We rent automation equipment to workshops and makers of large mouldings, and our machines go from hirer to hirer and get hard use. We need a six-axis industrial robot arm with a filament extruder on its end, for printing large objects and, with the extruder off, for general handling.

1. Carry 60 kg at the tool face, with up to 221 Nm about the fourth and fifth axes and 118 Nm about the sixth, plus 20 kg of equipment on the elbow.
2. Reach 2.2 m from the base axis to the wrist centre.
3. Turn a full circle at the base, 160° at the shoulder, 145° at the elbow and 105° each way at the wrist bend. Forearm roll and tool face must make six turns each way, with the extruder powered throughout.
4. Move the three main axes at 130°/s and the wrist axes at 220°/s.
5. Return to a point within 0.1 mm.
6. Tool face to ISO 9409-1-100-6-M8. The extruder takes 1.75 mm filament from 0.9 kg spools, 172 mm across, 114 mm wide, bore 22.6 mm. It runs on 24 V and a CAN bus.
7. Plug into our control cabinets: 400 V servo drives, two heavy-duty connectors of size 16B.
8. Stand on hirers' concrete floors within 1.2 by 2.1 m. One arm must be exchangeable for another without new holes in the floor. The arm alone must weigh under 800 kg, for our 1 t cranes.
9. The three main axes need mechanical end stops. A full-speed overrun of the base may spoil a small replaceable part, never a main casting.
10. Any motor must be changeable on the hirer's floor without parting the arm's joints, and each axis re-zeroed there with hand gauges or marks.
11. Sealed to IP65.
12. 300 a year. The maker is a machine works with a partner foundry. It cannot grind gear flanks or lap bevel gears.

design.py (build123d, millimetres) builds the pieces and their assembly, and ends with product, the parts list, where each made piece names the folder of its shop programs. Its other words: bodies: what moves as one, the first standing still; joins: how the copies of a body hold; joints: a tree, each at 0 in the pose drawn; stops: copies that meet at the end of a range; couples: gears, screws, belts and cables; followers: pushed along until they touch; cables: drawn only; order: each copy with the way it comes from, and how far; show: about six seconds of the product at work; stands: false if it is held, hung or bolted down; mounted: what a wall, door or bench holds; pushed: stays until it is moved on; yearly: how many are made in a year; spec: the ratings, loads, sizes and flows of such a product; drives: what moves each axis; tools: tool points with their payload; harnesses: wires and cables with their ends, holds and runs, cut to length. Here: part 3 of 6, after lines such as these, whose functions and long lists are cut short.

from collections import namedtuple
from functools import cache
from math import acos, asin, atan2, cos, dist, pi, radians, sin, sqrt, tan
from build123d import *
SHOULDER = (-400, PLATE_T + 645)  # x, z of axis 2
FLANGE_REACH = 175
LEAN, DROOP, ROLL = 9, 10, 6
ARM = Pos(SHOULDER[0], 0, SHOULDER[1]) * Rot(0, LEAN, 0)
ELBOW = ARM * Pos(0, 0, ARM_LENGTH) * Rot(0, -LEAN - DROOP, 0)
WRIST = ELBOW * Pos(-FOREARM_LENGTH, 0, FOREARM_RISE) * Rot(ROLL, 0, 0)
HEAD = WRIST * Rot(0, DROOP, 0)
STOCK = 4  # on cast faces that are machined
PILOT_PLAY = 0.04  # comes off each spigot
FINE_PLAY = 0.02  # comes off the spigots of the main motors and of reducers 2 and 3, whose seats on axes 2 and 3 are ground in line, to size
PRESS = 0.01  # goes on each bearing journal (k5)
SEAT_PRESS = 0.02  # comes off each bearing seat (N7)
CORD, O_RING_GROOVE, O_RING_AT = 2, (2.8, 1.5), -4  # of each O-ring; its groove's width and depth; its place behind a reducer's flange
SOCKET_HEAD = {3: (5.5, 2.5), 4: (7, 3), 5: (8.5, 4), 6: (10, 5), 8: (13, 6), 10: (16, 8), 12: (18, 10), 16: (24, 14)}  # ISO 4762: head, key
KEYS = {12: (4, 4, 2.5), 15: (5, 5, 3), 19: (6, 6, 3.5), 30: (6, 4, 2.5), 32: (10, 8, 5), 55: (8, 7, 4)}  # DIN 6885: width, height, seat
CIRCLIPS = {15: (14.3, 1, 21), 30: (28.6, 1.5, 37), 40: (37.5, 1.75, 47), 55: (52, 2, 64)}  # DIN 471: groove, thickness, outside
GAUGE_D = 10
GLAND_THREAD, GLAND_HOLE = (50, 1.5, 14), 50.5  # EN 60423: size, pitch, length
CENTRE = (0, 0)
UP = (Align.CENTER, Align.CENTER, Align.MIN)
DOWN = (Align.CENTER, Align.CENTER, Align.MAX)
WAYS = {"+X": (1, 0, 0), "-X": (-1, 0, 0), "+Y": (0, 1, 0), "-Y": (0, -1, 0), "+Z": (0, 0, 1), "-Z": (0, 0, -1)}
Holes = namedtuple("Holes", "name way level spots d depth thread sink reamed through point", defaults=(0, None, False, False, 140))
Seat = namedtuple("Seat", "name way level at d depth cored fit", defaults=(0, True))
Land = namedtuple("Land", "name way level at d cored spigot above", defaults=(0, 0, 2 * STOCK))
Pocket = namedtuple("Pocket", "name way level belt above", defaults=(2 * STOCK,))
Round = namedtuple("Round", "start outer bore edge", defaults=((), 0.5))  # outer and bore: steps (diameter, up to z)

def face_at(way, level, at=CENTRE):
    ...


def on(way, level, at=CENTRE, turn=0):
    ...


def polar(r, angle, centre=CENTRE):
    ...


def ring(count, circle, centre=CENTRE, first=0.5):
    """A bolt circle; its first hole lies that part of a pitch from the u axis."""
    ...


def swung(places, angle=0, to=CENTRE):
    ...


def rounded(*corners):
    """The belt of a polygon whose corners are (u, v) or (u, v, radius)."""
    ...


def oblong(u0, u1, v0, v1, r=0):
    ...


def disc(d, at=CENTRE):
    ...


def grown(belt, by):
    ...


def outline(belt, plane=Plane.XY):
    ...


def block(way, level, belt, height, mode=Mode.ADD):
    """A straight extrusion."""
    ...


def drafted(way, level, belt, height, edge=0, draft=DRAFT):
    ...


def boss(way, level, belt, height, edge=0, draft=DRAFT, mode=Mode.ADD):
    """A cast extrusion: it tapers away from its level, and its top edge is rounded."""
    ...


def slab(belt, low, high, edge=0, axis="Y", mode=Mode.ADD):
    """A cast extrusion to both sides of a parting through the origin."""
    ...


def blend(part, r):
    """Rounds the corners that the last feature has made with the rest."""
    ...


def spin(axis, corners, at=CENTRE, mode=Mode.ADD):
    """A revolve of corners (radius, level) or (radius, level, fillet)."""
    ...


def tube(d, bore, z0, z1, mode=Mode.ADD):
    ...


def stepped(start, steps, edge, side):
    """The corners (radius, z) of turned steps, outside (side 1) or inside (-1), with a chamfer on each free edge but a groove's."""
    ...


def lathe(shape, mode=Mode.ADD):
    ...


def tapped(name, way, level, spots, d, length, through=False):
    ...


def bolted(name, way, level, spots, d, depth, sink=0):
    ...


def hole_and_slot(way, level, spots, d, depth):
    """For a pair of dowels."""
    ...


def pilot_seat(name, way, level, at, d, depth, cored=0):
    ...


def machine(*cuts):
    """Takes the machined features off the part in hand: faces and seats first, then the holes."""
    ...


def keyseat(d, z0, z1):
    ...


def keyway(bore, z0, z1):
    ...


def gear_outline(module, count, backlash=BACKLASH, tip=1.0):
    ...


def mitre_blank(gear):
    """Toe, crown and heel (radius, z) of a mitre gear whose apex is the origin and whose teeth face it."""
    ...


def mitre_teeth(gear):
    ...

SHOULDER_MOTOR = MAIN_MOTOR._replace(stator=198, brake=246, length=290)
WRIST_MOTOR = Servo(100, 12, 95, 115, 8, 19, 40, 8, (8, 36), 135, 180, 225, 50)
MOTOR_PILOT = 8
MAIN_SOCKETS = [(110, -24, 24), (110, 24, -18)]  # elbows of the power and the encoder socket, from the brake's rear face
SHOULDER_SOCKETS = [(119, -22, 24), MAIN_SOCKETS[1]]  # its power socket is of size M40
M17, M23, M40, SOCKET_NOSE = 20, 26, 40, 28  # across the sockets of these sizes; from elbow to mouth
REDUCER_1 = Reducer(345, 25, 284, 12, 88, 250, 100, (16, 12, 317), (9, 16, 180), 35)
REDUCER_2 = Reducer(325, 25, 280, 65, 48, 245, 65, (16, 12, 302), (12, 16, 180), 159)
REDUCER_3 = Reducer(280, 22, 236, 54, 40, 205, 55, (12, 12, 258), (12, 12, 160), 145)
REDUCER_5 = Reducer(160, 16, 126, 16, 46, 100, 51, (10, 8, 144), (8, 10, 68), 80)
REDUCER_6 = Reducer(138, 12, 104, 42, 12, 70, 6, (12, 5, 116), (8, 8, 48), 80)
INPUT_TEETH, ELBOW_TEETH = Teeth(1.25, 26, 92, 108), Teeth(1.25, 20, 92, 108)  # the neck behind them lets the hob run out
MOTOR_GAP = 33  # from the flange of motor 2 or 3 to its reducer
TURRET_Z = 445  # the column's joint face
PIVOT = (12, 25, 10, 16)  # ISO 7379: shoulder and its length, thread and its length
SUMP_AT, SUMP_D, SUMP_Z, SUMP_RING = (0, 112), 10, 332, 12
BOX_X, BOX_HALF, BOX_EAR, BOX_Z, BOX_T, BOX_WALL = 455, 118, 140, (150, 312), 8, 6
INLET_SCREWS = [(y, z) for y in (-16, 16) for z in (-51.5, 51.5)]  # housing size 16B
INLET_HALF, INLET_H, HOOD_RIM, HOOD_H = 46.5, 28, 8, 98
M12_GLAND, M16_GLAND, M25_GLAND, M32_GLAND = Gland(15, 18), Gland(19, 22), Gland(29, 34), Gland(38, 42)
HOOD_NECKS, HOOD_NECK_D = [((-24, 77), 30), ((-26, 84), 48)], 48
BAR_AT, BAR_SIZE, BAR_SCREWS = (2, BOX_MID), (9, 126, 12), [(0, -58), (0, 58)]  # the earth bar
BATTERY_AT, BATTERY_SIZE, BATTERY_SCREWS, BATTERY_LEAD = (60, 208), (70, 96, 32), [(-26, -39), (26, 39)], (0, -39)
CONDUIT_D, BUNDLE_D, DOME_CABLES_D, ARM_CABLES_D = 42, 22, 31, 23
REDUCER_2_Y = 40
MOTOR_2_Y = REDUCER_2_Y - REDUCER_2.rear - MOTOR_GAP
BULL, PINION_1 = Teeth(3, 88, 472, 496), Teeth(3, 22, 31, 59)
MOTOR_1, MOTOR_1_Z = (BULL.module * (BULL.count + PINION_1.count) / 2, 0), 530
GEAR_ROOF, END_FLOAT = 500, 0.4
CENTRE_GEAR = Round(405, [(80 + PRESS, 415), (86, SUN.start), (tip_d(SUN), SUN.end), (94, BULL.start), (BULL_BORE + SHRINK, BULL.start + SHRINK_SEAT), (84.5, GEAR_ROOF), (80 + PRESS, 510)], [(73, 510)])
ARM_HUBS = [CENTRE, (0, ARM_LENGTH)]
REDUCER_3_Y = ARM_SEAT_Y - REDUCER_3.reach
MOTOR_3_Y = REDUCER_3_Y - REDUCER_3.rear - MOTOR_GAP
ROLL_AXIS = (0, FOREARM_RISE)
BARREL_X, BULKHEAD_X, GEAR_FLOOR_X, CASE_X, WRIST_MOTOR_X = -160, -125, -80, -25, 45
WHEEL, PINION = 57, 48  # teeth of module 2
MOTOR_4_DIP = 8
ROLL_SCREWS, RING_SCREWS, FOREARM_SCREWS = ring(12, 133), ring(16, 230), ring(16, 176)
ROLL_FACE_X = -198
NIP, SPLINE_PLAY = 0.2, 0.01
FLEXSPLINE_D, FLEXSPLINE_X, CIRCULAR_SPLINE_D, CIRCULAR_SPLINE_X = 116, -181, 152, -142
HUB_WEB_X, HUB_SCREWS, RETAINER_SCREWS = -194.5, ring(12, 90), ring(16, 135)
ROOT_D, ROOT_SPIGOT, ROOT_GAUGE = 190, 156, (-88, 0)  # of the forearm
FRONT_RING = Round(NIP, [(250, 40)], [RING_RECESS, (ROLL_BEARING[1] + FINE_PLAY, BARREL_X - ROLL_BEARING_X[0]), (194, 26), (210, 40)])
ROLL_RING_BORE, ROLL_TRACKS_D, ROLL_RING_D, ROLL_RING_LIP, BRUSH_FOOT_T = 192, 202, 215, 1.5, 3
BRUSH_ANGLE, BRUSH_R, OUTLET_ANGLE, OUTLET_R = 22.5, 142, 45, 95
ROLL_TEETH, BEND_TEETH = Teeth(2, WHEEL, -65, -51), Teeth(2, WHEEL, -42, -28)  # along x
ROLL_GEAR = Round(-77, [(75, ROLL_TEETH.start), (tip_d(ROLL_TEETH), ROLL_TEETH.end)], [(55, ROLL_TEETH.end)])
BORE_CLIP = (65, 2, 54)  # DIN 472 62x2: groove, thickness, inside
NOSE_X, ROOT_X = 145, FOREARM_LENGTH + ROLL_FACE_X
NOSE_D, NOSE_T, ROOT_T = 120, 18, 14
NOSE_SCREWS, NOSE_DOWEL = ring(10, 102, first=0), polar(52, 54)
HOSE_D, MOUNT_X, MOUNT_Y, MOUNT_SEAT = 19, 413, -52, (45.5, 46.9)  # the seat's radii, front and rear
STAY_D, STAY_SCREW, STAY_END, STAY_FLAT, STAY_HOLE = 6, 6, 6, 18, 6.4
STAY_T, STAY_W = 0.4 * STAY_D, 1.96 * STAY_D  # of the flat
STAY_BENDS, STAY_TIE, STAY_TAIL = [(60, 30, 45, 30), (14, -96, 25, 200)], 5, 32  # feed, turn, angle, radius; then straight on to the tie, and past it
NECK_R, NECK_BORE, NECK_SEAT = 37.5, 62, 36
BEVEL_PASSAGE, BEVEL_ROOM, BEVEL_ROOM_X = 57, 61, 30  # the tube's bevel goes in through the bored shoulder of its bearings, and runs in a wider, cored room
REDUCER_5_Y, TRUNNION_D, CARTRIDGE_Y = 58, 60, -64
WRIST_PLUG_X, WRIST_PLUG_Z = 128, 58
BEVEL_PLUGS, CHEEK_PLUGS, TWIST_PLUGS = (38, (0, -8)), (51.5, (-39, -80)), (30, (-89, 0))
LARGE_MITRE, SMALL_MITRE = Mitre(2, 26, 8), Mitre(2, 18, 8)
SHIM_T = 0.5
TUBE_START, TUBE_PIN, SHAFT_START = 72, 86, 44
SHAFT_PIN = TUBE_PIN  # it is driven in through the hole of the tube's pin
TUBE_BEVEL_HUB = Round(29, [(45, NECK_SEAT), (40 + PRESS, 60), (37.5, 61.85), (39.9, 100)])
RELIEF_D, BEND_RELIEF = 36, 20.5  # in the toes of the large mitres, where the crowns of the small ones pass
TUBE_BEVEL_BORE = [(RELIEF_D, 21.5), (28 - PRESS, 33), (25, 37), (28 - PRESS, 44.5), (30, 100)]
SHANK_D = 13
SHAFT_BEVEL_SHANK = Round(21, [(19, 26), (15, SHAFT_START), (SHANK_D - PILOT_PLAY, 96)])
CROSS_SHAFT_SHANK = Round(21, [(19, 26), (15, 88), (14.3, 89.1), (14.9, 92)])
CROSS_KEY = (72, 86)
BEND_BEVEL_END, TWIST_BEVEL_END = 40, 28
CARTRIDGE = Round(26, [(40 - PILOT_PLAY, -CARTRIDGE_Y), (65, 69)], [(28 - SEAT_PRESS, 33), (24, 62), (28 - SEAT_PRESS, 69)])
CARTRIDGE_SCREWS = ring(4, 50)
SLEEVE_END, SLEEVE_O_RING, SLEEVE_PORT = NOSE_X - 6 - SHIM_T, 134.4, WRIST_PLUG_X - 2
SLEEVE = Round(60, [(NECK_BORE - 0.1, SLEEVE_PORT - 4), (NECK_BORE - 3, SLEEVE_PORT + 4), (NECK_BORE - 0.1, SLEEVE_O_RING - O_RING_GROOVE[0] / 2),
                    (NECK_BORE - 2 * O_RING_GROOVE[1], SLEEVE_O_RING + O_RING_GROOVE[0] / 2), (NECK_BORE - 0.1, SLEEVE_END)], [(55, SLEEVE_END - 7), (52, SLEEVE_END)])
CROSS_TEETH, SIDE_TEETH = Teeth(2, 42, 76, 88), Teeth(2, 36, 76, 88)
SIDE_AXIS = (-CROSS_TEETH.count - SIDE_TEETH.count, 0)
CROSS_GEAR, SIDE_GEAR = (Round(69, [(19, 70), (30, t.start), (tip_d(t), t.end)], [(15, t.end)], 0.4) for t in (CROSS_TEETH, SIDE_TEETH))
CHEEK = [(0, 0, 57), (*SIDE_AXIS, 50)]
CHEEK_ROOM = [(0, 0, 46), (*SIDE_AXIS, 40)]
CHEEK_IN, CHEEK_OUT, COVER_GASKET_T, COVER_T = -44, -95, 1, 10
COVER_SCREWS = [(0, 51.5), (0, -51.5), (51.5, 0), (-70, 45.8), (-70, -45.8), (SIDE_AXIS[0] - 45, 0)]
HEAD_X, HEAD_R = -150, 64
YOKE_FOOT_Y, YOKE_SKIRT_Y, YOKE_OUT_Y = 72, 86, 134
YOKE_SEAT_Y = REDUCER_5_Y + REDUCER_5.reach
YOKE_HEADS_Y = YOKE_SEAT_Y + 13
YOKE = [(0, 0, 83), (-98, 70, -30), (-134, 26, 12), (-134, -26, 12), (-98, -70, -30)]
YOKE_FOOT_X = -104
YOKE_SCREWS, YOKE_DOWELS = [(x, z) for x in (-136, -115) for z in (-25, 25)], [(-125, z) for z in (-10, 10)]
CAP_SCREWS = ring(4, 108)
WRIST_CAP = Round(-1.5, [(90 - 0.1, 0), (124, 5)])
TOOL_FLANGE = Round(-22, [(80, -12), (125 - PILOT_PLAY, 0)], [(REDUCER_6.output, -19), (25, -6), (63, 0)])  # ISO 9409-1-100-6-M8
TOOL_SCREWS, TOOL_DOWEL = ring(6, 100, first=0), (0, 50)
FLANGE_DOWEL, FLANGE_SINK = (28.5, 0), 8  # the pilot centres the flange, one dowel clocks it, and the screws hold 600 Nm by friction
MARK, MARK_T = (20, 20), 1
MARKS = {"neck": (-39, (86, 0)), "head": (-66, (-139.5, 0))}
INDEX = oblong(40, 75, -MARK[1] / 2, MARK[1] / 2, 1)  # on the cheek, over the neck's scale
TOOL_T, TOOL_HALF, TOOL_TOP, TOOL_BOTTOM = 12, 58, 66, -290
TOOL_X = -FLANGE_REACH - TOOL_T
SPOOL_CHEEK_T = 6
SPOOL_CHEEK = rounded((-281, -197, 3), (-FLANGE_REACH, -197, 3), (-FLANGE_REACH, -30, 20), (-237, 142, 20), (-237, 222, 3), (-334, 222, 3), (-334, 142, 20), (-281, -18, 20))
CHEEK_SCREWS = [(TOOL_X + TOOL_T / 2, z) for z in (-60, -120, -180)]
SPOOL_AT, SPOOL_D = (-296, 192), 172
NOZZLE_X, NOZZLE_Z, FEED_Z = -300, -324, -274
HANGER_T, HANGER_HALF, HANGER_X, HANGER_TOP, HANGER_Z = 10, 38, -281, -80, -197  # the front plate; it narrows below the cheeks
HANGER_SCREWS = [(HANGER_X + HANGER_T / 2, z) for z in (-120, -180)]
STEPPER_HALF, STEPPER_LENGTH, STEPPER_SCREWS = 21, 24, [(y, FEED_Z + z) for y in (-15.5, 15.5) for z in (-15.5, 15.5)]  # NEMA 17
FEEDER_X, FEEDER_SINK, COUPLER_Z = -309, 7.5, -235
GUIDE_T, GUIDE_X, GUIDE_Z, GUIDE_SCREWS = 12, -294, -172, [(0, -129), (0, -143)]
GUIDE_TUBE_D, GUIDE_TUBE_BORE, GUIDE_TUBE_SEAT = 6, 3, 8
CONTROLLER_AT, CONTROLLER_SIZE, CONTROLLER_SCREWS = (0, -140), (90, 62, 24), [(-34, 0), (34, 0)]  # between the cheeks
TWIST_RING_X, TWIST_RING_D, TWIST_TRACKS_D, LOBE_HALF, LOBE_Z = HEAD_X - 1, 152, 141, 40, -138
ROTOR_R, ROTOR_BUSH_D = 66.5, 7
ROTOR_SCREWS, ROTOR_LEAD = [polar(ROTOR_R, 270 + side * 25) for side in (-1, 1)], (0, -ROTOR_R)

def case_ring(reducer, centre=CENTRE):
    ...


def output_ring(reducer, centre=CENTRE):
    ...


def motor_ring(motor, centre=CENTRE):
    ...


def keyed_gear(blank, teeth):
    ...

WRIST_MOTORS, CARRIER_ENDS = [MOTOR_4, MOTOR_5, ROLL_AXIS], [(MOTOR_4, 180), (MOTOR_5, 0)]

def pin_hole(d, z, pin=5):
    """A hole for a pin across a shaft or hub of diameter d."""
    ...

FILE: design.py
# ================================================================ Wrist

@cache
def wrist_casting():
    with BuildPart() as wrist:
        spin("X", [(0, 0), (NECK_R, 0), (NECK_R, 110, 8), (NOSE_D / 2, 124, 5), (NOSE_D / 2, NOSE_X + 6), (0, NOSE_X + 6)])
        spin("Y", [(0, CARTRIDGE_Y - 6), (33, CARTRIDGE_Y - 6), (33, CHEEK_IN - 1.5), (39.5, CHEEK_IN - 1), (39.5, 22, 10), (REDUCER_5.d / 2, 35, 4),
                   (REDUCER_5.d / 2, REDUCER_5_Y + 6), (0, REDUCER_5_Y + 6)])
        slab(oblong(-100, NOSE_X + STOCK, CARTRIDGE_Y - STOCK, REDUCER_5_Y + STOCK), -90, 90, axis="Z", mode=Mode.INTERSECT)
        for way in ("+Z", "-Z"):
            boss(way, 0, disc(21, (WRIST_PLUG_X, 0)), WRIST_PLUG_Z + 3)
            boss(way, 0, oblong(MARKS["neck"][1][0] - 19, MARKS["neck"][1][0] + 19, MARKS["neck"][0] - 2.5, -30, 3), 11)
    return wrist.part


@cache
def wrist_room():
    with BuildPart() as room:
        shoulder = (BEVEL_PASSAGE - STOCK) / 2
        spin("X", [(0, 0), (28.5, 0), (BEVEL_ROOM / 2, 18), (BEVEL_ROOM / 2, BEVEL_ROOM_X, 3), (shoulder, BEVEL_ROOM_X + 1), (shoulder, NECK_SEAT), (28.5, NECK_SEAT + STOCK),
                   (28.5, NOSE_X + 6), (0, NOSE_X + 6)])
        spin("Y", [(0, -24), (30, -24, 6), (30, 38, 3), (REDUCER_5.pilot / 2 - 3, 40), (REDUCER_5.pilot / 2 - 3, REDUCER_5_Y + 6), (0, REDUCER_5_Y + 6)])
    return room.part


def plug_pair(level, at):
    return [("+Z", level, at), ("-Z", -level, at)]


def oil_ports(plugs, spot_face):
    return [cut for way, z, at in plug_pair(*plugs) for cut in (
        Seat("spot face", way, z + spot_face * sum(WAYS[way]), at, 14, spot_face, fit=False), tapped("oil plug", way, z, [at], 8, 11, True))]


TRUNNION = Land("trunnion", "-Y", CHEEK_IN + 2, CENTRE, 104, spigot=TRUNNION_D + PRESS, above=CHEEK_IN + 2 - CARTRIDGE_Y)
SEAL_RING_D, SEAL_RING_W = 65, 12  # the bend seal's hardened track, and the shoulder of the bearing beside it
SEAL_RING = Round(0, [(SEAL_RING_D, SEAL_RING_W)], [(TRUNNION_D - 0.04, SEAL_RING_W)], 0.4)  # shrunk on
WRIST_CUTS = [
    Land("joint face", "+X", NOSE_X, CENTRE, NOSE_D + 8, 55),
    Seat("bearing bore", "+X", NOSE_X, CENTRE, NECK_BORE, NOSE_X - NECK_SEAT + SHIM_T, 56),
    Seat("bevel passage", "+X", NECK_SEAT - SHIM_T, CENTRE, BEVEL_PASSAGE, 7, BEVEL_PASSAGE - STOCK, False),
    tapped("forearm screws", "+X", NOSE_X, NOSE_SCREWS, 6, 14),
    Holes("dowel", "+X", NOSE_X, [NOSE_DOWEL], 6, 10, reamed=True),
    Land("reducer 5 face", "+Y", REDUCER_5_Y, CENTRE, REDUCER_5.d + 8, 118),
    pilot_seat("reducer 5 pilot", "+Y", REDUCER_5_Y, CENTRE, REDUCER_5.pilot, REDUCER_5.rear + 1, 118),
    tapped("reducer 5 screws", "+Y", REDUCER_5_Y, case_ring(REDUCER_5), 8, 16),
    Land("trunnion end", "-Y", CARTRIDGE_Y, CENTRE, 72),
    TRUNNION,
    Seat("cartridge bore", "-Y", CARTRIDGE_Y, CENTRE, 40, 41),
    tapped("cartridge screws", "-Y", CARTRIDGE_Y, CARTRIDGE_SCREWS, 4, 9),
    Pocket("scale pad", "-Y", MARKS["neck"][0], swung(oblong(-23, 23, -18, 18, 11), to=MARKS["neck"][1]), 4),
    *[cut for way, z in (("+Z", WRIST_PLUG_Z), ("-Z", -WRIST_PLUG_Z)) for cut in (
        Land("plug seat", way, z, (WRIST_PLUG_X, 0), 24), Holes("oil plug", way, z, [(WRIST_PLUG_X, 0)], 8, 31, 12, through=True))],
    *oil_ports(BEVEL_PLUGS, 2),
]


def make_seal_ring():
    with BuildPart() as ring:
        lathe(SEAL_RING)
    return ring.part


def make_wrist_body():
    with BuildPart() as wrist:
        add(wrist_casting())
        add(wrist_room(), mode=Mode.SUBTRACT)
        machine(*WRIST_CUTS)
    return wrist.part


@cache
def head_casting():
    x = SIDE_AXIS[0]
    with BuildPart() as head:
        boss("+Y", CHEEK_OUT - 3, CHEEK, CHEEK_IN - CHEEK_OUT + 3, 6, 1)
        spin("Y", [(0, CHEEK_IN - 5), (26, CHEEK_IN - 5), (26, 26, 20), (0, 26)], SIDE_AXIS)
        blend(head, 3)
        spin("X", [(0, HEAD_X - 6), (HEAD_R, HEAD_X - 6), (HEAD_R, -102, 10), (24, x - 3), (0, x - 3)])
        blend(head, 3)
        boss("+Y", 0, oblong(HEAD_X + 2, YOKE_FOOT_X + 1, -39, 39, 12), YOKE_FOOT_Y + 3)
        blend(head, 5)
        boss("-Y", 0, oblong(HEAD_X - 2, -120, -20, 20, 4), 2 - MARKS["head"][0])
        slab(oblong(HEAD_X - STOCK, 100, -100, 100), -120, 120, mode=Mode.INTERSECT)
    return head.part


HEAD_CUTS = [
    Pocket("cover face", "-Y", CHEEK_OUT, grown(CHEEK, 4)),
    Pocket("gear room", "-Y", CARTRIDGE_Y, CHEEK_ROOM, CARTRIDGE_Y - CHEEK_OUT),
    Seat("support bearing", "-Y", CARTRIDGE_Y, CENTRE, 78 - SEAT_PRESS, 10 + END_FLOAT),
    Seat("seal", "-Y", CARTRIDGE_Y + 10 + END_FLOAT, CENTRE, 75, 11 - END_FLOAT),
    Seat("cartridge bore", "-Y", CARTRIDGE_Y, SIDE_AXIS, 40, 66),
    tapped("cartridge screws", "-Y", CARTRIDGE_Y, swung(CARTRIDGE_SCREWS, to=SIDE_AXIS), 4, 9),
    tapped("cover screws", "-Y", CHEEK_OUT, COVER_SCREWS, 4, 11),
    Pocket("scale pad", "-Y", MARKS["head"][0], oblong(-165, -129, -30, 30, 11), 4),
    Land("reducer 6 face", "-X", HEAD_X, CENTRE, 2 * HEAD_R + 16),
    pilot_seat("reducer 6 pilot", "-X", HEAD_X, CENTRE, REDUCER_6.pilot, REDUCER_6.rear + 0.5),
    Seat("bevel room", "-X", HEAD_X + REDUCER_6.rear + 0.5, CENTRE, 42, 26, fit=False),
    tapped("reducer 6 screws", "-X", HEAD_X, case_ring(REDUCER_6), 5, 11),
    Pocket("yoke pad", "+Y", YOKE_FOOT_Y, oblong(HEAD_X - 4, YOKE_FOOT_X + 6, -44, 44, 11)),
    tapped("yoke screws", "+Y", YOKE_FOOT_Y, YOKE_SCREWS, 8, 14),
    Holes("yoke dowels", "+Y", YOKE_FOOT_Y, YOKE_DOWELS, 6, 10, reamed=True),
    *oil_ports(CHEEK_PLUGS, 3),
    *oil_ports(TWIST_PLUGS, 24),
]


def make_wrist_head():
    with BuildPart() as head:
        add(head_casting())
        machine(*HEAD_CUTS)
    return head.part


YOKE_CUTS = [
    Pocket("step to the foot", "-Y", YOKE_SKIRT_Y, oblong(YOKE_FOOT_X, 100, -100, 100, 11), YOKE_SKIRT_Y - YOKE_FOOT_Y),
    Seat("skirt", "-Y", YOKE_SKIRT_Y, CENTRE, REDUCER_5.pilot + 4, YOKE_SEAT_Y - 3 - YOKE_SKIRT_Y, fit=False),
    pilot_seat("reducer 5 pilot", "-Y", YOKE_SEAT_Y - 3, CENTRE, REDUCER_5.output, 3),
    *hole_and_slot("-Y", YOKE_FOOT_Y, YOKE_DOWELS, 6, 10),
    Seat("screw well", "+Y", YOKE_OUT_Y, CENTRE, 90, YOKE_OUT_Y - YOKE_HEADS_Y),
    bolted("reducer screws", "+Y", YOKE_HEADS_Y, output_ring(REDUCER_5), 10, YOKE_HEADS_Y - YOKE_SEAT_Y),
    bolted("foot screws", "+Y", YOKE_OUT_Y, YOKE_SCREWS, 8, YOKE_OUT_Y - YOKE_FOOT_Y, 14),
    tapped("cap screws", "+Y", YOKE_OUT_Y, CAP_SCREWS, 4, 9),
]


def make_wrist_yoke():
    with BuildPart() as yoke:
        block("+Y", YOKE_FOOT_Y, YOKE, YOKE_OUT_Y - YOKE_FOOT_Y)
        fillet(yoke.edges().group_by(Axis.Y)[-1], 2)
        machine(*YOKE_CUTS)
    return yoke.part


CAP_HOLES = bolted("screws", "+Z", 5, CAP_SCREWS, 4, 5)


def make_wrist_cap():
    with BuildPart() as cap:
        lathe(WRIST_CAP)
        machine(CAP_HOLES)
    return cap.part


COVER_EDGE = 3
COVER_HOLES = bolted("screws", "+Z", COVER_T, COVER_SCREWS, 4, COVER_T, 4.5)


def make_wrist_cover():
    with BuildPart() as cover:
        extrude(outline(CHEEK), COVER_T)
        fillet(cover.edges().group_by(Axis.Z)[-1], COVER_EDGE)
        machine(COVER_HOLES)
    return cover.part


def make_cover_gasket():
    with BuildPart() as gasket:
        extrude(outline(CHEEK), COVER_GASKET_T)
        extrude(outline(CHEEK_ROOM), COVER_GASKET_T, mode=Mode.SUBTRACT)
        machine(bolted("screws", "+Z", COVER_GASKET_T, COVER_SCREWS, 4, COVER_GASKET_T))
    return gasket.part


def bevel_section(gear, hub, bore=()):
    """Outside and inside corners (radius, z) of a mitre gear's blank."""
    head = mitre_blank(gear)
    shank = [(hub.outer[0][0] / 2, hub.start), *stepped(hub.start, hub.outer, hub.edge, 1)[2:]]
    return head + shank, stepped(head[0][1], bore or [(0, hub.outer[-1][1])], hub.edge, -1)


TUBE_BEVEL = bevel_section(LARGE_MITRE, TUBE_BEVEL_HUB, TUBE_BEVEL_BORE)
BEND_BEVEL = bevel_section(LARGE_MITRE, Round(29, [(36, BEND_BEVEL_END)]), [(RELIEF_D, BEND_RELIEF), (19, BEND_BEVEL_END)])
SHAFT_BEVEL = bevel_section(SMALL_MITRE, SHAFT_BEVEL_SHANK)
CROSS_SHAFT = bevel_section(SMALL_MITRE, CROSS_SHAFT_SHANK)
TWIST_BEVEL = bevel_section(SMALL_MITRE, Round(21, [(26, TWIST_BEVEL_END)]), [(12, TWIST_BEVEL_END)])

def bevel_gear(section, gear, *cuts, keyed=0):
    outer, inner = section
    with BuildPart() as bevel:
        spin("Z", outer + inner[::-1])
        mitre_teeth(gear)
        machine(*cuts)
        if keyed:
            keyway(keyed, outer[0][1], outer[-1][1])
    return bevel.part


def make_tube_bevel():
    return bevel_gear(TUBE_BEVEL, LARGE_MITRE, pin_hole(40, TUBE_PIN, 6))


def make_bend_bevel():
    return bevel_gear(BEND_BEVEL, LARGE_MITRE, keyed=19)


def make_shaft_bevel():
    return bevel_gear(SHAFT_BEVEL, SMALL_MITRE, pin_hole(SHANK_D, SHAFT_PIN))


def make_cross_shaft():
    return bevel_gear(CROSS_SHAFT, SMALL_MITRE, keyseat(15, *CROSS_KEY))


def make_twist_bevel():
    return bevel_gear(TWIST_BEVEL, SMALL_MITRE, keyed=12)


def make_cross_gear():
    return keyed_gear(CROSS_GEAR, CROSS_TEETH)


def make_side_gear():
    return keyed_gear(SIDE_GEAR, SIDE_TEETH)


CARTRIDGE_HOLES = bolted("screws", "+Z", 69, CARTRIDGE_SCREWS, 4, 5)


def make_bearing_cartridge():
    with BuildPart() as cartridge:
        lathe(CARTRIDGE)
        machine(CARTRIDGE_HOLES)
    return cartridge.part


SLEEVE_HOLE = Holes("oil passage", "+Y", NECK_BORE / 2, [(0, SLEEVE_PORT)], 7, NECK_BORE, through=True)


def make_bearing_sleeve():
    with BuildPart() as sleeve:
        lathe(SLEEVE)
        machine(SLEEVE_HOLE)
    return sleeve.part


def make_bevel_shim():
    with BuildPart() as shim:
        with BuildSketch():
            Circle(NECK_BORE / 2 - 0.2)
            Circle(56 / 2, mode=Mode.SUBTRACT)
        extrude(amount=SHIM_T)
    return shim.part


TOOL_FLANGE_CUTS = [
    bolted("reducer screws", "+Z", -6, output_ring(REDUCER_6), 8, 13, FLANGE_SINK),
    Holes("reducer dowel", "+Z", -6, [FLANGE_DOWEL], 5, 13, reamed=True, through=True),
    tapped("tool screws", "+Z", 0, TOOL_SCREWS, 8, 12, True),
    Holes("tool dowel", "+Z", 0, [TOOL_DOWEL], 8, 12, reamed=True, through=True),
]
FLANGE_MARK = Holes("zero mark", "-X", -TOOL_FLANGE.outer[1][0] / 2, [(0, -9)], 2, 1.5, point=118)  # it is read against the head's scale


def make_tool_flange():
    with BuildPart() as flange:
        lathe(TOOL_FLANGE)
        machine(*TOOL_FLANGE_CUTS, FLANGE_MARK)
    return flange.part


MARK_TICKS = [((-9, v), (9 if v == 0 else -2, v)) for v in range(-8, 9, 2)]  # from, to
INDEX_TICKS = [((60, 0), (74, 0))]


def engraved_plate(belt, ticks):
    with BuildPart() as plate:
        extrude(outline(belt), MARK_T)
        for (u0, v), (u1, _) in ticks:
            block("-Z", MARK_T, oblong(u0, u1, v - 0.1, v + 0.1), 0.3, Mode.SUBTRACT)
    return plate.part


def make_zero_scale():
    return engraved_plate(oblong(-MARK[0] / 2, MARK[0] / 2, -MARK[1] / 2, MARK[1] / 2), MARK_TICKS)


def make_zero_index():
    return engraved_plate(INDEX, INDEX_TICKS)


# ================================================================ Extruder

TOOL_PLATE = oblong(-TOOL_HALF, TOOL_HALF, TOOL_BOTTOM, TOOL_TOP, 6)
TOOL_PLATE_CUTS = [
    bolted("flange screws", "+X", -FLANGE_REACH, TOOL_SCREWS, 8, TOOL_T),
    Holes("dowel", "+X", -FLANGE_REACH, [(TOOL_DOWEL[0], -TOOL_DOWEL[1])], 8.05, TOOL_T, reamed=True, through=True),
    tapped("controller screws", "+X", -FLANGE_REACH, swung(CONTROLLER_SCREWS, to=CONTROLLER_AT), 5, TOOL_T, True),
    bolted("slip ring screws", "+X", -FLANGE_REACH, ROTOR_SCREWS, 3, TOOL_T),
    Holes("slip ring lead", "+X", -FLANGE_REACH, [ROTOR_LEAD], ROTOR_BUSH_D + 0.5, TOOL_T, through=True),
    *[tapped("cheek screws", way, y, CHEEK_SCREWS, 5, 13) for way, y in (("+Y", TOOL_HALF), ("-Y", -TOOL_HALF))],
]


def make_tool_plate():
    with BuildPart() as plate:
        block("+X", TOOL_X, TOOL_PLATE, TOOL_T)
        machine(*TOOL_PLATE_CUTS)
    return plate.part


CHEEK_HOLES = bolted("screws", "+Z", SPOOL_CHEEK_T, CHEEK_SCREWS + HANGER_SCREWS, 5, SPOOL_CHEEK_T)


def make_spool_cheek():
    with BuildPart() as cheek:
        extrude(outline(SPOOL_CHEEK), SPOOL_CHEEK_T)
        machine(CHEEK_HOLES, bolted("axle", "+Z", SPOOL_CHEEK_T, [SPOOL_AT], 12, SPOOL_CHEEK_T))
    return cheek.part


SPOOL_AXLE = Round(-TOOL_HALF, [(22, TOOL_HALF)])
AXLE_TAPS = [tapped("end screw", way, z, [CENTRE], 12, 20) for way, z in (("+Z", TOOL_HALF), ("-Z", -TOOL_HALF))]


def make_spool_axle():
    with BuildPart() as axle:
        lathe(SPOOL_AXLE)
        machine(*AXLE_TAPS)
    return axle.part


HANGER_SIDE = [(HANGER_HALF, FEED_Z - STEPPER_HALF, 8), (HANGER_HALF, HANGER_Z, 8), (TOOL_HALF, HANGER_Z, 3), (TOOL_HALF, HANGER_TOP, 3)]
HANGER = rounded(*HANGER_SIDE, *[(-y, z, r) for y, z, r in HANGER_SIDE[::-1]])
HANGER_PILOT = disc(22.5, (0, FEED_Z))
HANGER_CUTS = [
    bolted("motor screws", "-X", HANGER_X, STEPPER_SCREWS, 3, HANGER_T),
    tapped("guide screws", "-X", HANGER_X, GUIDE_SCREWS, 4, HANGER_T, True),
    *[tapped("cheek screws", way, y, HANGER_SCREWS, 5, 13) for way, y in (("+Y", TOOL_HALF), ("-Y", -TOOL_HALF))],
]


def make_extruder_hanger():
    with BuildPart() as hanger:
        block("+X", HANGER_X, HANGER, HANGER_T)
        block("+X", HANGER_X, HANGER_PILOT, HANGER_T, Mode.SUBTRACT)
        machine(*HANGER_CUTS)
    return hanger.part


GUIDE_NOSE = (NOZZLE_X - 6, GUIDE_Z + 18)
GUIDE = rounded((GUIDE_NOSE[0], GUIDE_Z, 2), (HANGER_X, GUIDE_Z, 1), (HANGER_X, -88, 1), (HANGER_X - 7, -88, 3), (GUIDE_X, -120, 10), (GUIDE_X, GUIDE_NOSE[1], 2), (*GUIDE_NOSE, 2))
GUIDE_CUTS = [
    bolted("screws", "-X", GUIDE_X, GUIDE_SCREWS, 4, HANGER_X - GUIDE_X),
    Holes("tube seat", "-Z", GUIDE_Z, [(NOZZLE_X, 0)], GUIDE_TUBE_D + 0.2, GUIDE_TUBE_SEAT, point=118),
    Holes("filament", "-Z", GUIDE_Z, [(NOZZLE_X, 0)], GUIDE_TUBE_BORE, GUIDE_NOSE[1] - GUIDE_Z, through=True),
]


def make_filament_guide():
    with BuildPart() as guide:
        block("-Y", GUIDE_T / 2, GUIDE, GUIDE_T)
        machine(*GUIDE_CUTS)
    return guide.part


GUIDE_TUBE = (COUPLER_Z - GUIDE_TUBE_SEAT, GUIDE_Z + GUIDE_TUBE_SEAT - 0.5)


def make_guide_tube():
    with BuildPart() as liner:
        tube(GUIDE_TUBE_D, GUIDE_TUBE_BORE, *GUIDE_TUBE)
    return liner.part


def stay_path():
    """The rod's middle line from its flattened end, and the place of the tie; x runs along the rod, which bends toward y."""
    here, edges = Pos(-STAY_END, 0), []
    for feed, turn, angle, r in STAY_BENDS:
        start = here * Pos(feed, 0) * Rot(turn, 0, 0)
        arc = [start * Pos(0, r) * Rot(0, 0, part * angle) * Pos(0, -r) for part in (0, 0.5, 1)]
        edges += [Edge.make_line(here.position, start.position), Edge.make_three_point_arc(*(at.position for at in arc))]
        here = arc[-1]
    return [*edges, Edge.make_line(here.position, (here * Pos(STAY_TIE + STAY_TAIL, 0)).position)], here * Pos(STAY_TIE, 0)


def make_hose_stay():
    flat_end, (straight, *bent) = STAY_FLAT - STAY_END, stay_path()[0]
    round_again = flat_end + 1.2 * STAY_D
    rod, flat = outline(disc(STAY_D), face_at("+X", round_again)).face(), oblong(-STAY_W / 2, STAY_W / 2, -STAY_T / 2, STAY_T / 2)
    with BuildPart() as stay:
        block("-X", flat_end, flat, STAY_FLAT)
        loft([outline(flat, face_at("+X", flat_end)).face(), rod])
        sweep(rod, Wire([Edge.make_line((round_again, 0, 0), straight @ 1), *bent]))
        machine(Holes("screw", "+Z", STAY_T / 2, [CENTRE], STAY_HOLE, STAY_T, through=True))
    return stay.part


# ================================================================ Bought units and standard parts

def motor_section(motor):
    half, flat = motor.square * 0.47, motor.square * 0.2
    return rounded(*[corner for k in range(4) for corner in swung([(half, -flat, 4), (half, flat, 4)], 90 * k)])


def pilot_groove(d, z):
    width, depth = O_RING_GROOVE
    tube(d + 1, d - 2 * depth, z - width / 2, z + width / 2, Mode.SUBTRACT)


def make_motor_stator(motor):
    half = motor.square / 2
    with BuildPart() as stator:
        block("-Z", 0, oblong(-half, half, -half, half, motor.screw), motor.flange)
        block("-Z", 0, motor_section(motor), motor.stator)
        Cylinder((motor.pilot - (PILOT_PLAY if motor is WRIST_MOTOR else FINE_PLAY)) / 2, MOTOR_PILOT, align=UP)
        if motor is WRIST_MOTOR:
            block("+X", 34, oblong(-29, 29, -133, -103, 3), 16)
        pilot_groove(motor.pilot, MOTOR_PILOT / 2)
        lathe(Round(-motor.stator, [(motor.shaft + 8.05, 12 - motor.stator), (motor.rotor + 2, -motor.flange), (motor.shaft + 8.05, 3), (motor.shaft + 24, MOTOR_PILOT)], edge=0), Mode.SUBTRACT)
        machine(bolted("screws", "+Z", 0, motor_ring(motor), motor.screw, motor.flange))
    return stator.part


def shaft_tap(motor):
    return tapped("end screw", "+Z", motor.shaft_length, [CENTRE], motor.end_screw, 26)


def make_motor_rotor(motor):
    shoulder = 4 if motor is WRIST_MOTOR else 10
    with BuildPart() as rotor:
        lathe(Round(-motor.brake - 24, [(10, -motor.brake - 18), (48, -motor.brake - 16), (10, -motor.stator - 24), (motor.rotor + 10, -motor.stator - 16), (motor.shaft + 8, 14 - motor.stator),
                                        (motor.rotor, -motor.flange - 0.1), (motor.shaft + 8, shoulder), (motor.shaft, motor.shaft_length)], edge=0))
        machine(keyseat(motor.shaft, *motor.key), shaft_tap(motor))
    return rotor.part


def make_motor_brake(motor):
    with BuildPart() as brake:
        block("-Z", -motor.stator, motor_section(motor), motor.brake - motor.stator)
        if motor is not WRIST_MOTOR:
            (x, y, z), d = (SHOULDER_SOCKETS[0], M40) if motor is SHOULDER_MOTOR else (MAIN_SOCKETS[0], M23)
            block("+X", 80, swung(grown(oblong(-d / 2, d / 2, -d / 2, d / 2), 3), to=(y, z - motor.brake)), x - d / 2 - 82)
        lathe(Round(-motor.brake, [(12, -motor.stator - 24.2), (motor.rotor + 14, -motor.stator - 15.8), (motor.shaft + 10, -motor.stator)], edge=0), Mode.SUBTRACT)
    return brake.part


def make_motor_encoder(motor):
    with BuildPart() as cap:
        if motor is not WRIST_MOTOR:
            spin("Z", [(0, -motor.length), (80, -motor.length, 14), (86, -motor.brake), (0, -motor.brake)])
            block("+X", 60, oblong(-42, 42, -motor.brake - 34, -motor.brake, 5), 35)
            with Locations(*[(*at, -motor.length - 2) for at in ring(4, 138)]):
                Cylinder(5, 8, align=UP)
        else:
            boss("-Z", -motor.brake, motor_section(motor), motor.length - motor.brake, 2)  # the bevelled corners run through, for a straight driver
        block("-Z", -motor.brake, disc(58), 28, Mode.SUBTRACT)
    return cap.part


def make_angle_socket(d):
    """A swivelling socket: it stands on x = -(d / 2 + 2), and its mouth looks toward +z."""
    with BuildPart() as socket:
        spin("X", [(0, -d / 2 - 2), (d / 2, -d / 2 - 2), (d / 2, d / 2 + 1, 6), (0, d / 2 + 1)])
        Cylinder(d / 2 - 1.5, SOCKET_NOSE, align=UP)
    return socket.part


def output_taps(reducer):
    size = reducer.output_screws[1]
    return tapped("output screws", "+Z", reducer.reach, output_ring(reducer), size, 1.75 * size)


def carrier_shape(reducer, play=0):
    start = {REDUCER_1: 1, REDUCER_5: 14, REDUCER_6: -15}.get(reducer, 2 - reducer.rear)
    d = reducer.output - PILOT_PLAY + 2 * play
    return Round(start - play, [(d, start + 3 - play), (d + 14, min(reducer.front, reducer.reach) - 8 + play), (d, reducer.reach)], edge=0)


def make_reducer_case(reducer):
    count, size, circle = reducer.case_screws
    with BuildPart() as case:
        tube(reducer.pilot - (FINE_PLAY if reducer in (REDUCER_2, REDUCER_3) else PILOT_PLAY), reducer.output + 0.06, -reducer.rear, reducer.front)
        lathe(Round(0, [(reducer.d, reducer.flange)], [(reducer.pilot - 10, reducer.flange)]))
        lathe(carrier_shape(reducer, 0.05), Mode.SUBTRACT)
        pilot_groove(reducer.pilot, O_RING_AT)
        if reducer in WAVE_INPUTS:
            tube(reducer.output + 2, WAVE_INPUTS[reducer][0] + 8.05, -reducer.rear, 8 - reducer.rear)
        if reducer is REDUCER_6:
            block("+Z", 2, disc(82), 10, Mode.SUBTRACT)
        machine(bolted("case screws", "+Z", reducer.flange, ring(count, circle), size, reducer.flange, 5.5 * (reducer is REDUCER_6)))
    return case.part


def stage_level(reducer):
    return INPUT_TEETH.start - 2 - MOTOR_GAP - reducer.rear


# In the carrier of reducer 1: down from the planets, out from above the tube seal, and in from under the main bearings
OIL_WAYS = [Holes("oil way", "+Z", REDUCER_1.reach, [(SUMP_AT[0], -SUMP_AT[1])], SUMP_D, REDUCER_1.reach, through=True),
            *(Holes("cross way", way, -SUMP_AT[1], [(SUMP_AT[0], z)], 6, SUMP_AT[1], through=True) for way, z in (("-Y", 39), ("+Y", 76)))]


def make_reducer_output(reducer):
    shape = carrier_shape(reducer)
    with BuildPart() as output:
        lathe(shape)
        if reducer is REDUCER_1:
            lathe(Round(shape.start, [(118, 3.9), (130.1, 25.1), (100 - SEAT_PRESS, TURRET_Z - CENTRE_GEAR.start), (92, 43), (85, 51), (76, reducer.reach)], edge=0), Mode.SUBTRACT)
            machine(*OIL_WAYS)
        elif reducer not in WAVE_INPUTS:
            stage = stage_level(reducer)
            lathe(Round(shape.start, [(60, stage - 0.1), (130.1, stage + 21.1), (40, stage + 33)], edge=0), Mode.SUBTRACT)
        elif reducer is REDUCER_6:
            machine(Holes("dowel", "+Z", reducer.reach, [FLANGE_DOWEL], 5.1, 7, reamed=True))
        machine(output_taps(reducer))
    return output.part


def make_reducer_first_stage(teeth, height=21):
    sun = gear_outline(teeth.module, teeth.count, -0.1, 1.1)
    with BuildPart() as stage:
        tube(130, teeth.module * (teeth.count - 1.8), 0, height)
        extrude(sun, height, dir=(0, 0, 1), mode=Mode.SUBTRACT)
    return stage.part


# shaft; its end and its shoulder, from the reducer's mounting face; length of its key
WAVE_INPUTS = {REDUCER_5: (19, BEND_RELIEF + 0.5 - REDUCER_5_Y, BEND_BEVEL_END - REDUCER_5_Y, 16),
               REDUCER_6: (12, HEAD_X - SIDE_AXIS[0] + 12, HEAD_X - SIDE_AXIS[0] + TWIST_BEVEL_END, 12)}


def wave_tap(reducer):
    d, end, _, _ = WAVE_INPUTS[reducer]
    return tapped("end screw", "-Z", end, [CENTRE], 8 if d == 19 else 5, 16)


def make_wave_generator(reducer):
    d, end, shoulder, key = WAVE_INPUTS[reducer]
    with BuildPart() as wave:
        lathe(Round(end, [(d, shoulder), (d + 8, 8.05 - reducer.rear), (reducer.output - 2, carrier_shape(reducer).start - 0.1)], edge=0))
        machine(keyseat(d, shoulder - 2 - key, shoulder - 2), wave_tap(reducer))
    return wave.part


ROLL_TAPS = tapped("hub screws", "-Z", FLEXSPLINE_X, HUB_SCREWS, 8, 13, True)
ROLL_KEY, ROLL_SINK = (-75, -53), 8.5
WAVE_X = (FLEXSPLINE_X + ROLL_TAPS.depth, -135)


def make_roll_reducer_case():
    with BuildPart() as case:
        lathe(Round(CIRCULAR_SPLINE_X, [(CIRCULAR_SPLINE_D - SPLINE_PLAY, BULKHEAD_X), (84, -103)], [(FLEXSPLINE_D + 0.06, WAVE_X[1]), (64.05, -103)], 0))
        machine(bolted("screws", "-Z", CIRCULAR_SPLINE_X, ROLL_SCREWS, 8, BULKHEAD_X - CIRCULAR_SPLINE_X, ROLL_SINK))
    return case.part


def make_roll_reducer_output():
    with BuildPart() as output:
        lathe(Round(FLEXSPLINE_X, [(FLEXSPLINE_D - SPLINE_PLAY, WAVE_X[1] - 1)], [(50.05, WAVE_X[0]), (112, WAVE_X[1] - 1)], 0))
        machine(ROLL_TAPS)
    return output.part


def make_roll_wave_generator():
    with BuildPart() as wave:
        lathe(Round(FLEXSPLINE_X + 1, [(50, WAVE_X[0] + 0.05), (64, -160), (110, WAVE_X[1] - 0.05), (64, ROLL_GEAR.start), (55, ROLL_TEETH.end), (52, -48.9), (55, -44.4)],
                    [(38, -55), (42 + FINE_PLAY, -44.4)], 0))
        machine(keyseat(55, *ROLL_KEY))
    return wave.part


@cache
def make_screw(d, length):
    head, key = SOCKET_HEAD[d]
    with BuildPart() as screw:
        spin("Z", [(0, -length), (d * 0.42, -length), (d / 2, d * 0.08 - length), (d / 2, 0), (head / 2, 0), (head / 2, d * 0.9), (head / 2 - d * 0.1, d), (0, d)])
        with BuildSketch(Plane.XY.offset(d)):
            RegularPolygon(key / 2, 6, major_radius=False)
        extrude(amount=-0.55 * d, mode=Mode.SUBTRACT)
    return screw.part


def hexagon(across, z0, z1, mode=Mode.ADD):
    block("+Z", z0, [(*at, 0) for at in ring(6, across / cos(pi / 6), first=0)], z1 - z0, mode)


def make_hexagon_bolt(d, length, across, head):
    with BuildPart() as bolt:
        Cylinder(d / 2, length, align=DOWN)
        hexagon(across, 0, head)
    return bolt.part


def make_screw_plug(d):
    with BuildPart() as plug:
        lathe(Round(-d, [(d, 0), (d + 6, 7)]))
        hexagon(d / 2, 2, 7, Mode.SUBTRACT)
    return plug.part


def make_flush_plug(d):
    return make_set_screw(d, d)


def make_gauge_cap():
    with BuildPart() as cap:
        lathe(Round(-8, [(GAUGE_D + 0.04, 0), (22, 3)]))
    return cap.part


def make_ring(bore, d, height):
    """A washer, a bearing's ring or a solid pin."""
    with BuildPart() as part:
        tube(d, bore, 0, height)
    return part.part


def make_spring_pin(d, length):
    """As it sits in its hole."""
    with BuildPart() as pin:
        tube(d, 0.6 * d, 0, length)
        block("+Z", 0, oblong(0, d, -0.2, 0.2), length, Mode.SUBTRACT)
    return pin.part


def make_shoulder_screw():
    d, length, thread, more = PIVOT
    with BuildPart() as screw:
        lathe(Round(-more, [(thread, 0), (d, length), (18, length + 9)], edge=0))
        hexagon(6, length + 4, length + 9, Mode.SUBTRACT)
    return screw.part


def make_bearing_inner(bore, d, width):
    return make_ring(bore, bore + 0.32 * (d - bore), width)


def make_bearing_outer(bore, d, width):
    return make_ring(bore + 0.32 * (d - bore) + 0.06, d, width)


def make_lip_seal(bore, d, width):
    """At its free size: the rubber case is over, and the lip under."""
    with BuildPart() as seal:
        lathe(Round(0, [(d + 0.3, width)], [(bore + 1, width - 3), (bore - min(0.022 * bore, 2.4), width)], 0))
        tube(d - 4, bore + 4, 2, width, Mode.SUBTRACT)
    return seal.part


def make_cord_ring(bore):
    with BuildPart() as seal:
        Torus((bore + CORD) / 2, CORD / 2)
    return seal.part


def make_o_ring(pilot):
    return make_cord_ring(pilot - 2 * O_RING_GROOVE[1])


def make_key(shaft, length):
    """As it lies in its shaft, from z = 0."""
    width, height, depth = KEYS[shaft]
    with BuildPart() as key:
        block("+X", shaft / 2 - depth, keyseat(shaft, 0, length).belt, height)
    return key.part


def split_ring(d, bore, t, gap):
    with BuildPart() as clip:
        tube(d, bore, 0, t)
        block("+Z", 0, oblong(0, d, -gap / 2, gap / 2), t, Mode.SUBTRACT)
    return clip.part


def make_circlip(shaft):
    groove, t, d = CIRCLIPS[shaft]
    return split_ring(d, groove, t, 3)


def make_bore_circlip():
    groove, t, bore = BORE_CLIP
    return split_ring(groove, bore, t, 14)


def gland(d, length, bore):
    size, _, thread_length = GLAND_THREAD
    with BuildPart() as body:
        lathe(Round(-thread_length, [(size, 0), (d, length)], edge=1))
        hexagon(60, 0, 8)
        lathe(Round(-thread_length, bore, edge=0), Mode.SUBTRACT)
    return body.part


def make_conduit_gland():
    """The conduit's ribs turn freely in its mouth; the seal behind them closes round each cable."""
    return gland(58, 28, [(ARM_CABLES_D, -4), (CONDUIT_D, 28)])


def make_dome_gland():
    return gland(54, 24, [(DOME_CABLES_D, 24)])


def make_grommet(bore, hole, wall):
    half = wall / 2
    with BuildPart() as grommet:
        lathe(Round(-half - 3, [(1.1 * hole, -half), (hole, half), (1.1 * hole, half + 3)], [(bore, half + 3)], 0.2))
    return grommet.part


def make_gland_nut():
    with BuildPart() as nut:
        hexagon(60, 0, 7)
        Cylinder(GLAND_THREAD[0] / 2, 20, mode=Mode.SUBTRACT)
    return nut.part


INLET = oblong(-21.5, 21.5, -INLET_HALF, INLET_HALF, 5)


def make_inlet():
    with BuildPart() as inlet:
        block("+Z", 0, oblong(-21.5, 21.5, -INLET_HALF - 10, INLET_HALF + 10, 4), 4)
        block("+Z", 0, INLET, INLET_H)
        block("-Z", 0, oblong(-17, 17, 4.5 - INLET_HALF, INLET_HALF - 4.5, 3), 8)
        machine(bolted("screws", "+Z", 4, INLET_SCREWS, 4, 4))
    return inlet.part


def cable_gland(size):
    """Its body and its domed cap nut, standing on z = 0."""
    r = size.across / 2 - 0.5
    with BuildPart() as body:
        spin("Z", [(0, -8), (0.8 * r, -8), (0.8 * r, 0), (r, 0), (r, size.length, 0.25 * size.length), (0, size.length)])
        for low, high in ((0, 0.2), (0.35, 0.7)):
            hexagon(size.across, low * size.length, high * size.length)
    return body.part


NECKS_AT = [Pos(0, *mouth) * Rot(90 - slant, 0, 0) for mouth, slant in HOOD_NECKS]
POWER_GLANDS = [(NECKS_AT[0] * Rot(0, 0, 30), M32_GLAND)]
SIGNAL_GLANDS = [(NECKS_AT[1], M25_GLAND), (Pos(0, 14, HOOD_H + 2) * Rot(15, 0, 0), M16_GLAND)]  # feedback and bus; the extruder's supply


def make_hood(glands):
    side = rounded((-INLET_HALF, INLET_H), (INLET_HALF, INLET_H), (INLET_HALF - 2, HOOD_H - 14, 12), (INLET_HALF - 20, HOOD_H, 12), (-6, HOOD_H, 12), (1 - INLET_HALF, 44, 12))
    with BuildPart() as hood:
        slab(side, -22, 22, axis="X")
        fillet([edge for face in hood.faces().filter_by(Axis.X) for edge in face.edges() if edge.center().Z > INLET_H + 2], 7)
        block("+Z", INLET_H - HOOD_RIM, grown(INLET, 2.5), 2 * HOOD_RIM)
        block("-Z", INLET_H, INLET, HOOD_RIM, Mode.SUBTRACT)
        add(glands[0][0] * drafted("-Z", 0, disc(HOOD_NECK_D), 32, 16))
        add([at * cable_gland(size) for at, size in glands])
        # the locking clip: a roller along the near side, and an arm that hooks on to each end of the inlet
        for way, y in (("+Y", INLET_HALF), ("-Y", -INLET_HALF)):
            block(way, y, [(0, 16, 5), (0, 28, 6), (-27, 43, 4.5)], 4)
        block("+Y", -INLET_HALF, disc(8, (-27, 43)), 2 * INLET_HALF)
    return hood.part


LID_H = 9


def make_terminal_box(length, width, height, screws):
    plan = oblong(-length / 2, length / 2, -width / 2, width / 2, 6)
    with BuildPart() as box:
        boss("+Z", 0, plan, height, 2)
        seam = face_at("+Z", height - LID_H)
        extrude(outline(plan, seam) - outline(grown(plan, -1.5), seam), 0.6, mode=Mode.SUBTRACT)
        machine(bolted("screws", "+Z", height, screws, 5, height, height - 8))
    return box.part


def make_battery_box():
    with BuildPart() as box:
        add(make_terminal_box(*BATTERY_SIZE, BATTERY_SCREWS))
        block("-Z", 0, disc(12.5, BATTERY_LEAD), BOX_T + 1)
    return box.part


def make_earth_bar():
    with BuildPart() as bar:
        Box(*BAR_SIZE, align=UP)
        machine(bolted("screws", "+Z", BAR_SIZE[2], BAR_SCREWS, 4, BAR_SIZE[2]))
    return bar.part


STEPPER_TAPS = tapped("screws", "-X", HANGER_X + HANGER_T, STEPPER_SCREWS, 3, 6)
STEPPER = swung(rounded(*[corner for k in range(4) for corner in swung([(STEPPER_HALF, -17, 1), (STEPPER_HALF, 17, 1)], 90 * k)]), to=(0, FEED_Z))


def make_feed_motor():
    face = HANGER_X + HANGER_T
    with BuildPart() as motor:
        block("+X", face, grown(STEPPER, -0.4), STEPPER_LENGTH)
        for x in (face, face + STEPPER_LENGTH - 8):  # the end shields
            block("+X", x, STEPPER, 8)
        block("-X", face, disc(22, (0, FEED_Z)), 2)
        block("-X", face, disc(5, (0, FEED_Z)), 24)
        machine(STEPPER_TAPS)
    return motor.part


THROAT_TAP = tapped("hot end", "-Z", FEED_Z - STEPPER_HALF, [(NOZZLE_X, 0)], 6, 9)


def make_feeder():
    """A geared filament drive in a finned body, which cools the hot end's throat; on top, the tube's coupler and the idler's lever."""
    top = FEED_Z + STEPPER_HALF
    with BuildPart() as feeder:
        block("-X", HANGER_X, STEPPER, HANGER_X - FEEDER_X)
        gap = outline(oblong(FEEDER_X - 1, HANGER_X - 5, -22, 22)) - outline(oblong(NOZZLE_X - 4, HANGER_X, -13, 13, 3))
        with Locations(*[(0, 0, FEED_Z - 11 + 4 * k) for k in range(6)]):
            add(Solid.extrude(gap.face(), (0, 0, 2)), mode=Mode.SUBTRACT)
        spin("Z", [(0, top), (9, top), (9, top + 7, 2), (5, top + 7), (5, COUPLER_Z - 2), (6, COUPLER_Z - 2), (6, COUPLER_Z), (0, COUPLER_Z)], (NOZZLE_X, 0))
        block("+Z", top + 7, [(*at, 0) for at in ring(6, 14, (NOZZLE_X, 0))], 6)
        block("-X", HANGER_X - 1, rounded((-19, top), (-11, top), (-13, top + 14, 6), (-26, top + 24, 2), (-29, top + 20, 2), (-19, top + 11, 4)), 8)
        block("-X", HANGER_X, disc(5.1, (0, FEED_Z)), 16, Mode.SUBTRACT)
        block("-Z", COUPLER_Z, disc(GUIDE_TUBE_D + 0.1, (NOZZLE_X, 0)), GUIDE_TUBE_SEAT, Mode.SUBTRACT)
        block("-Z", COUPLER_Z, disc(2, (NOZZLE_X, 0)), COUPLER_Z - THROAT_TAP.level, Mode.SUBTRACT)
        machine(bolted("screws", "-X", FEEDER_X, STEPPER_SCREWS, 3, HANGER_X - FEEDER_X, FEEDER_SINK), THROAT_TAP)
    return feeder.part


HEATER_TOP, HEATER_H, HEATER_LEAD, THROAT = -3, 19, (13, 0, -15), 8


def make_hot_end():
    """Throat, heater block with its cartridge, and nozzle, hanging from z = 0."""
    sole, tip = HEATER_TOP - HEATER_H, NOZZLE_Z - THROAT_TAP.level
    with BuildPart() as hot:
        spin("Z", [(0, tip), (1, tip), (3, tip + 3), (3, HEATER_TOP), (2, HEATER_TOP), (2, -1), (4, -1), (4, 0), (3, 0), (3, THROAT), (0, THROAT)])
        block("+Z", sole, oblong(-22, 8, -10, 10, 2), HEATER_H)
        hexagon(8, sole - 4, sole)
        block("+X", -24, disc(6, HEATER_LEAD[1:]), 24 + HEATER_LEAD[0])
        spin("Z", [(0, tip), (0.4, tip), (0.4, tip + 2), (1, tip + 3), (1, THROAT), (0, THROAT)], mode=Mode.SUBTRACT)
    return hot.part


ROLL_RING_H = BARREL_X - FRONT_RING.outer[0][1] - ROLL_FACE_X + ROOT_T + ROLL_RING_LIP
BRUSH_GLAND_AT, OUTLET_GLAND_AT = on("-Z", 0, polar(BRUSH_R, -BRUSH_ANGLE)), on("+Z", ROLL_RING_H + 10, polar(OUTLET_R, -OUTLET_ANGLE))
BRUSH_SCREWS = RING_SCREWS[-2:]


def make_roll_ring_stator():
    with BuildPart() as stator:
        lathe(Round(0, [(ROLL_RING_D, ROLL_RING_H - 1)], [(ROLL_TRACKS_D + 0.1, ROLL_RING_H - 1)]))
        extrude(outline([(*BRUSH_SCREWS[0], 9), (*polar(BRUSH_R, -BRUSH_ANGLE), 13), (*BRUSH_SCREWS[1], 9)]), BRUSH_FOOT_T)
        block("+Z", 0, swung(oblong(ROLL_TRACKS_D / 2 + 1, BRUSH_R + 9, -8.5, 8.5, 3), -BRUSH_ANGLE), ROLL_RING_H - 1)
        add(BRUSH_GLAND_AT * cable_gland(M16_GLAND))
        machine(bolted("screws", "+Z", BRUSH_FOOT_T, BRUSH_SCREWS, 8, BRUSH_FOOT_T))
    return stator.part


def make_roll_ring_rotor():
    """Its steel lip lies under the heads of the forearm's screws."""
    seat = ROLL_RING_H - ROLL_RING_LIP
    with BuildPart() as rotor:
        lathe(Round(1, [(ROLL_TRACKS_D, ROLL_RING_H)], [(ROLL_RING_BORE, seat), (165, ROLL_RING_H)], 0.3))
        block("+Z", ROLL_RING_H - 0.5, disc(17, polar(OUTLET_R, -OUTLET_ANGLE)), 10.5)
        add(OUTLET_GLAND_AT * cable_gland(M16_GLAND))
        machine(bolted("screws and gauge pin", "+Z", ROLL_RING_H, [*FOREARM_SCREWS, ROOT_GAUGE], 6, ROLL_RING_LIP))
    return rotor.part


STATOR_TAPS = [tapped("set screw", way, TWIST_RING_D / 2, [(TWIST_RING_X - 5, 0)], 4, (TWIST_RING_D - REDUCER_6.d) / 2 + 0.5, True) for way in ("+Z", "+Y")]
LOBE_X = (TWIST_RING_X + 1 - FLANGE_REACH) / 2
LOBE_GLANDS_AT = [Pos(LOBE_X, 1 - LOBE_HALF, z) * Rot(90 + down, 0, 0) * Rot(0, back, 0) for z, down, back in ((-124, 8, 8), (-104, -20, 24))]  # supply, bus


def make_twist_ring_stator():
    front = 1 - FLANGE_REACH
    with BuildPart() as stator:
        block("+X", front, oblong(-LOBE_HALF, LOBE_HALF, LOBE_Z, 0, 20), TWIST_RING_X - front)
        fillet(stator.edges().group_by(Axis.X)[-1], 8)
        spin("X", [(0, front), (TWIST_RING_D / 2, front, 1), (TWIST_RING_D / 2, TWIST_RING_X, 1), (0, TWIST_RING_X)])
        add([at * cable_gland(M12_GLAND) for at in LOBE_GLANDS_AT])
        machine(Seat("seat", "+X", TWIST_RING_X, CENTRE, REDUCER_6.d + 0.1, REDUCER_6.flange), Seat("brush room", "-X", front, CENTRE, TWIST_TRACKS_D + 0.1, 11.1, fit=False), *STATOR_TAPS)
    return stator.part


ROTOR_TAPS = tapped("screws", "-X", -FLANGE_REACH, ROTOR_SCREWS, 3, 9)


def make_twist_ring_rotor():
    with BuildPart() as rotor:
        block("+X", -FLANGE_REACH, disc(TWIST_TRACKS_D), 12)
        block("-X", -FLANGE_REACH, disc(ROTOR_BUSH_D, ROTOR_LEAD), TOOL_T + 1)
        machine(Seat("bore", "+X", 12 - FLANGE_REACH, CENTRE, TOOL_FLANGE.outer[1][0] + 0.5, 12), ROTOR_TAPS)
    return rotor.part

def make_tie_mount():
    with BuildPart() as mount:
        boss("-Y", -40, oblong(MOUNT_X - 10, MOUNT_X + 10, -10, 10, 2), -40 - MOUNT_Y, 1)
        block("+Z", -11, oblong(MOUNT_X - 3, MOUNT_X + 3, MOUNT_Y + 1.5, MOUNT_Y + 3.5), 22, Mode.SUBTRACT)
        spin("X", [(0, MOUNT_X - 11), (MOUNT_SEAT[0], MOUNT_X - 11), (MOUNT_SEAT[1], MOUNT_X + 11), (0, MOUNT_X + 11)], mode=Mode.SUBTRACT)
    return mount.part


def make_set_screw(d, length):
    with BuildPart() as screw:
        lathe(Round(-length, [(d, 0)]))
        hexagon(d / 2, -d / 2, 0, Mode.SUBTRACT)
    return screw.part


def make_spool():
    with BuildPart() as spool:
        lathe(Round(1 - TOOL_HALF, [(50, -42), (SPOOL_D, -38), (SPOOL_D - 18, 38), (SPOOL_D, 42), (50, TOOL_HALF - 1)], [(22.6, TOOL_HALF - 1)]))
    return spool.part


# ================================================================ Places

WORLD = Location()
REDUCER_1_AT, REDUCER_2_AT, REDUCER_3_AT = on("-Z", TURRET_Z), on("+Y", REDUCER_2_Y, SHOULDER), ELBOW * on("+Y", REDUCER_3_Y)
OUTPUT_2_AT, OUTPUT_3_AT = (ARM * on("+Y", y, hub) for y, hub in zip((REDUCER_2_Y, REDUCER_3_Y), ARM_HUBS))
ROLL_AT, SHAFTS_AT = ELBOW * on("+X", 0, ROLL_AXIS), WRIST * on("+X", 0)
REDUCER_5_AT, REDUCER_6_AT = WRIST * on("+Y", REDUCER_5_Y), HEAD * on("-X", HEAD_X)
MAIN_MOTORS_AT = [on("-Z", MOTOR_1_Z, MOTOR_1, -90), on("+Y", MOTOR_2_Y, SHOULDER), ELBOW * on("+Y", MOTOR_3_Y)]
WRIST_MOTORS_AT = [ELBOW * on("-X", WRIST_MOTOR_X, at, turn) for at, turn in zip(WRIST_MOTORS, (90, 0, 90))]
# Each shaft is turned so that its teeth stand in the gaps of their mate.
MAIN_ROTORS_AT = [on("-Z", MOTOR_1_Z, MOTOR_1, 180 / PINION_1.count), *MAIN_MOTORS_AT[1:]]
ROLLED_AT = ROLL_AT * Rot(0, 0, ROLL)
WRIST_ROTORS_AT = [ELBOW * on("-X", WRIST_MOTOR_X, at, turn) for at, turn in zip(WRIST_MOTORS, ((ROLL - MOTOR_4_DIP) * WHEEL / PINION - MOTOR_4_DIP, (180 + ROLL * WHEEL) / PINION, -ROLL))]
BEND_INPUT_AT = WRIST * on("+Y", 0, turn=180 / LARGE_MITRE.count)
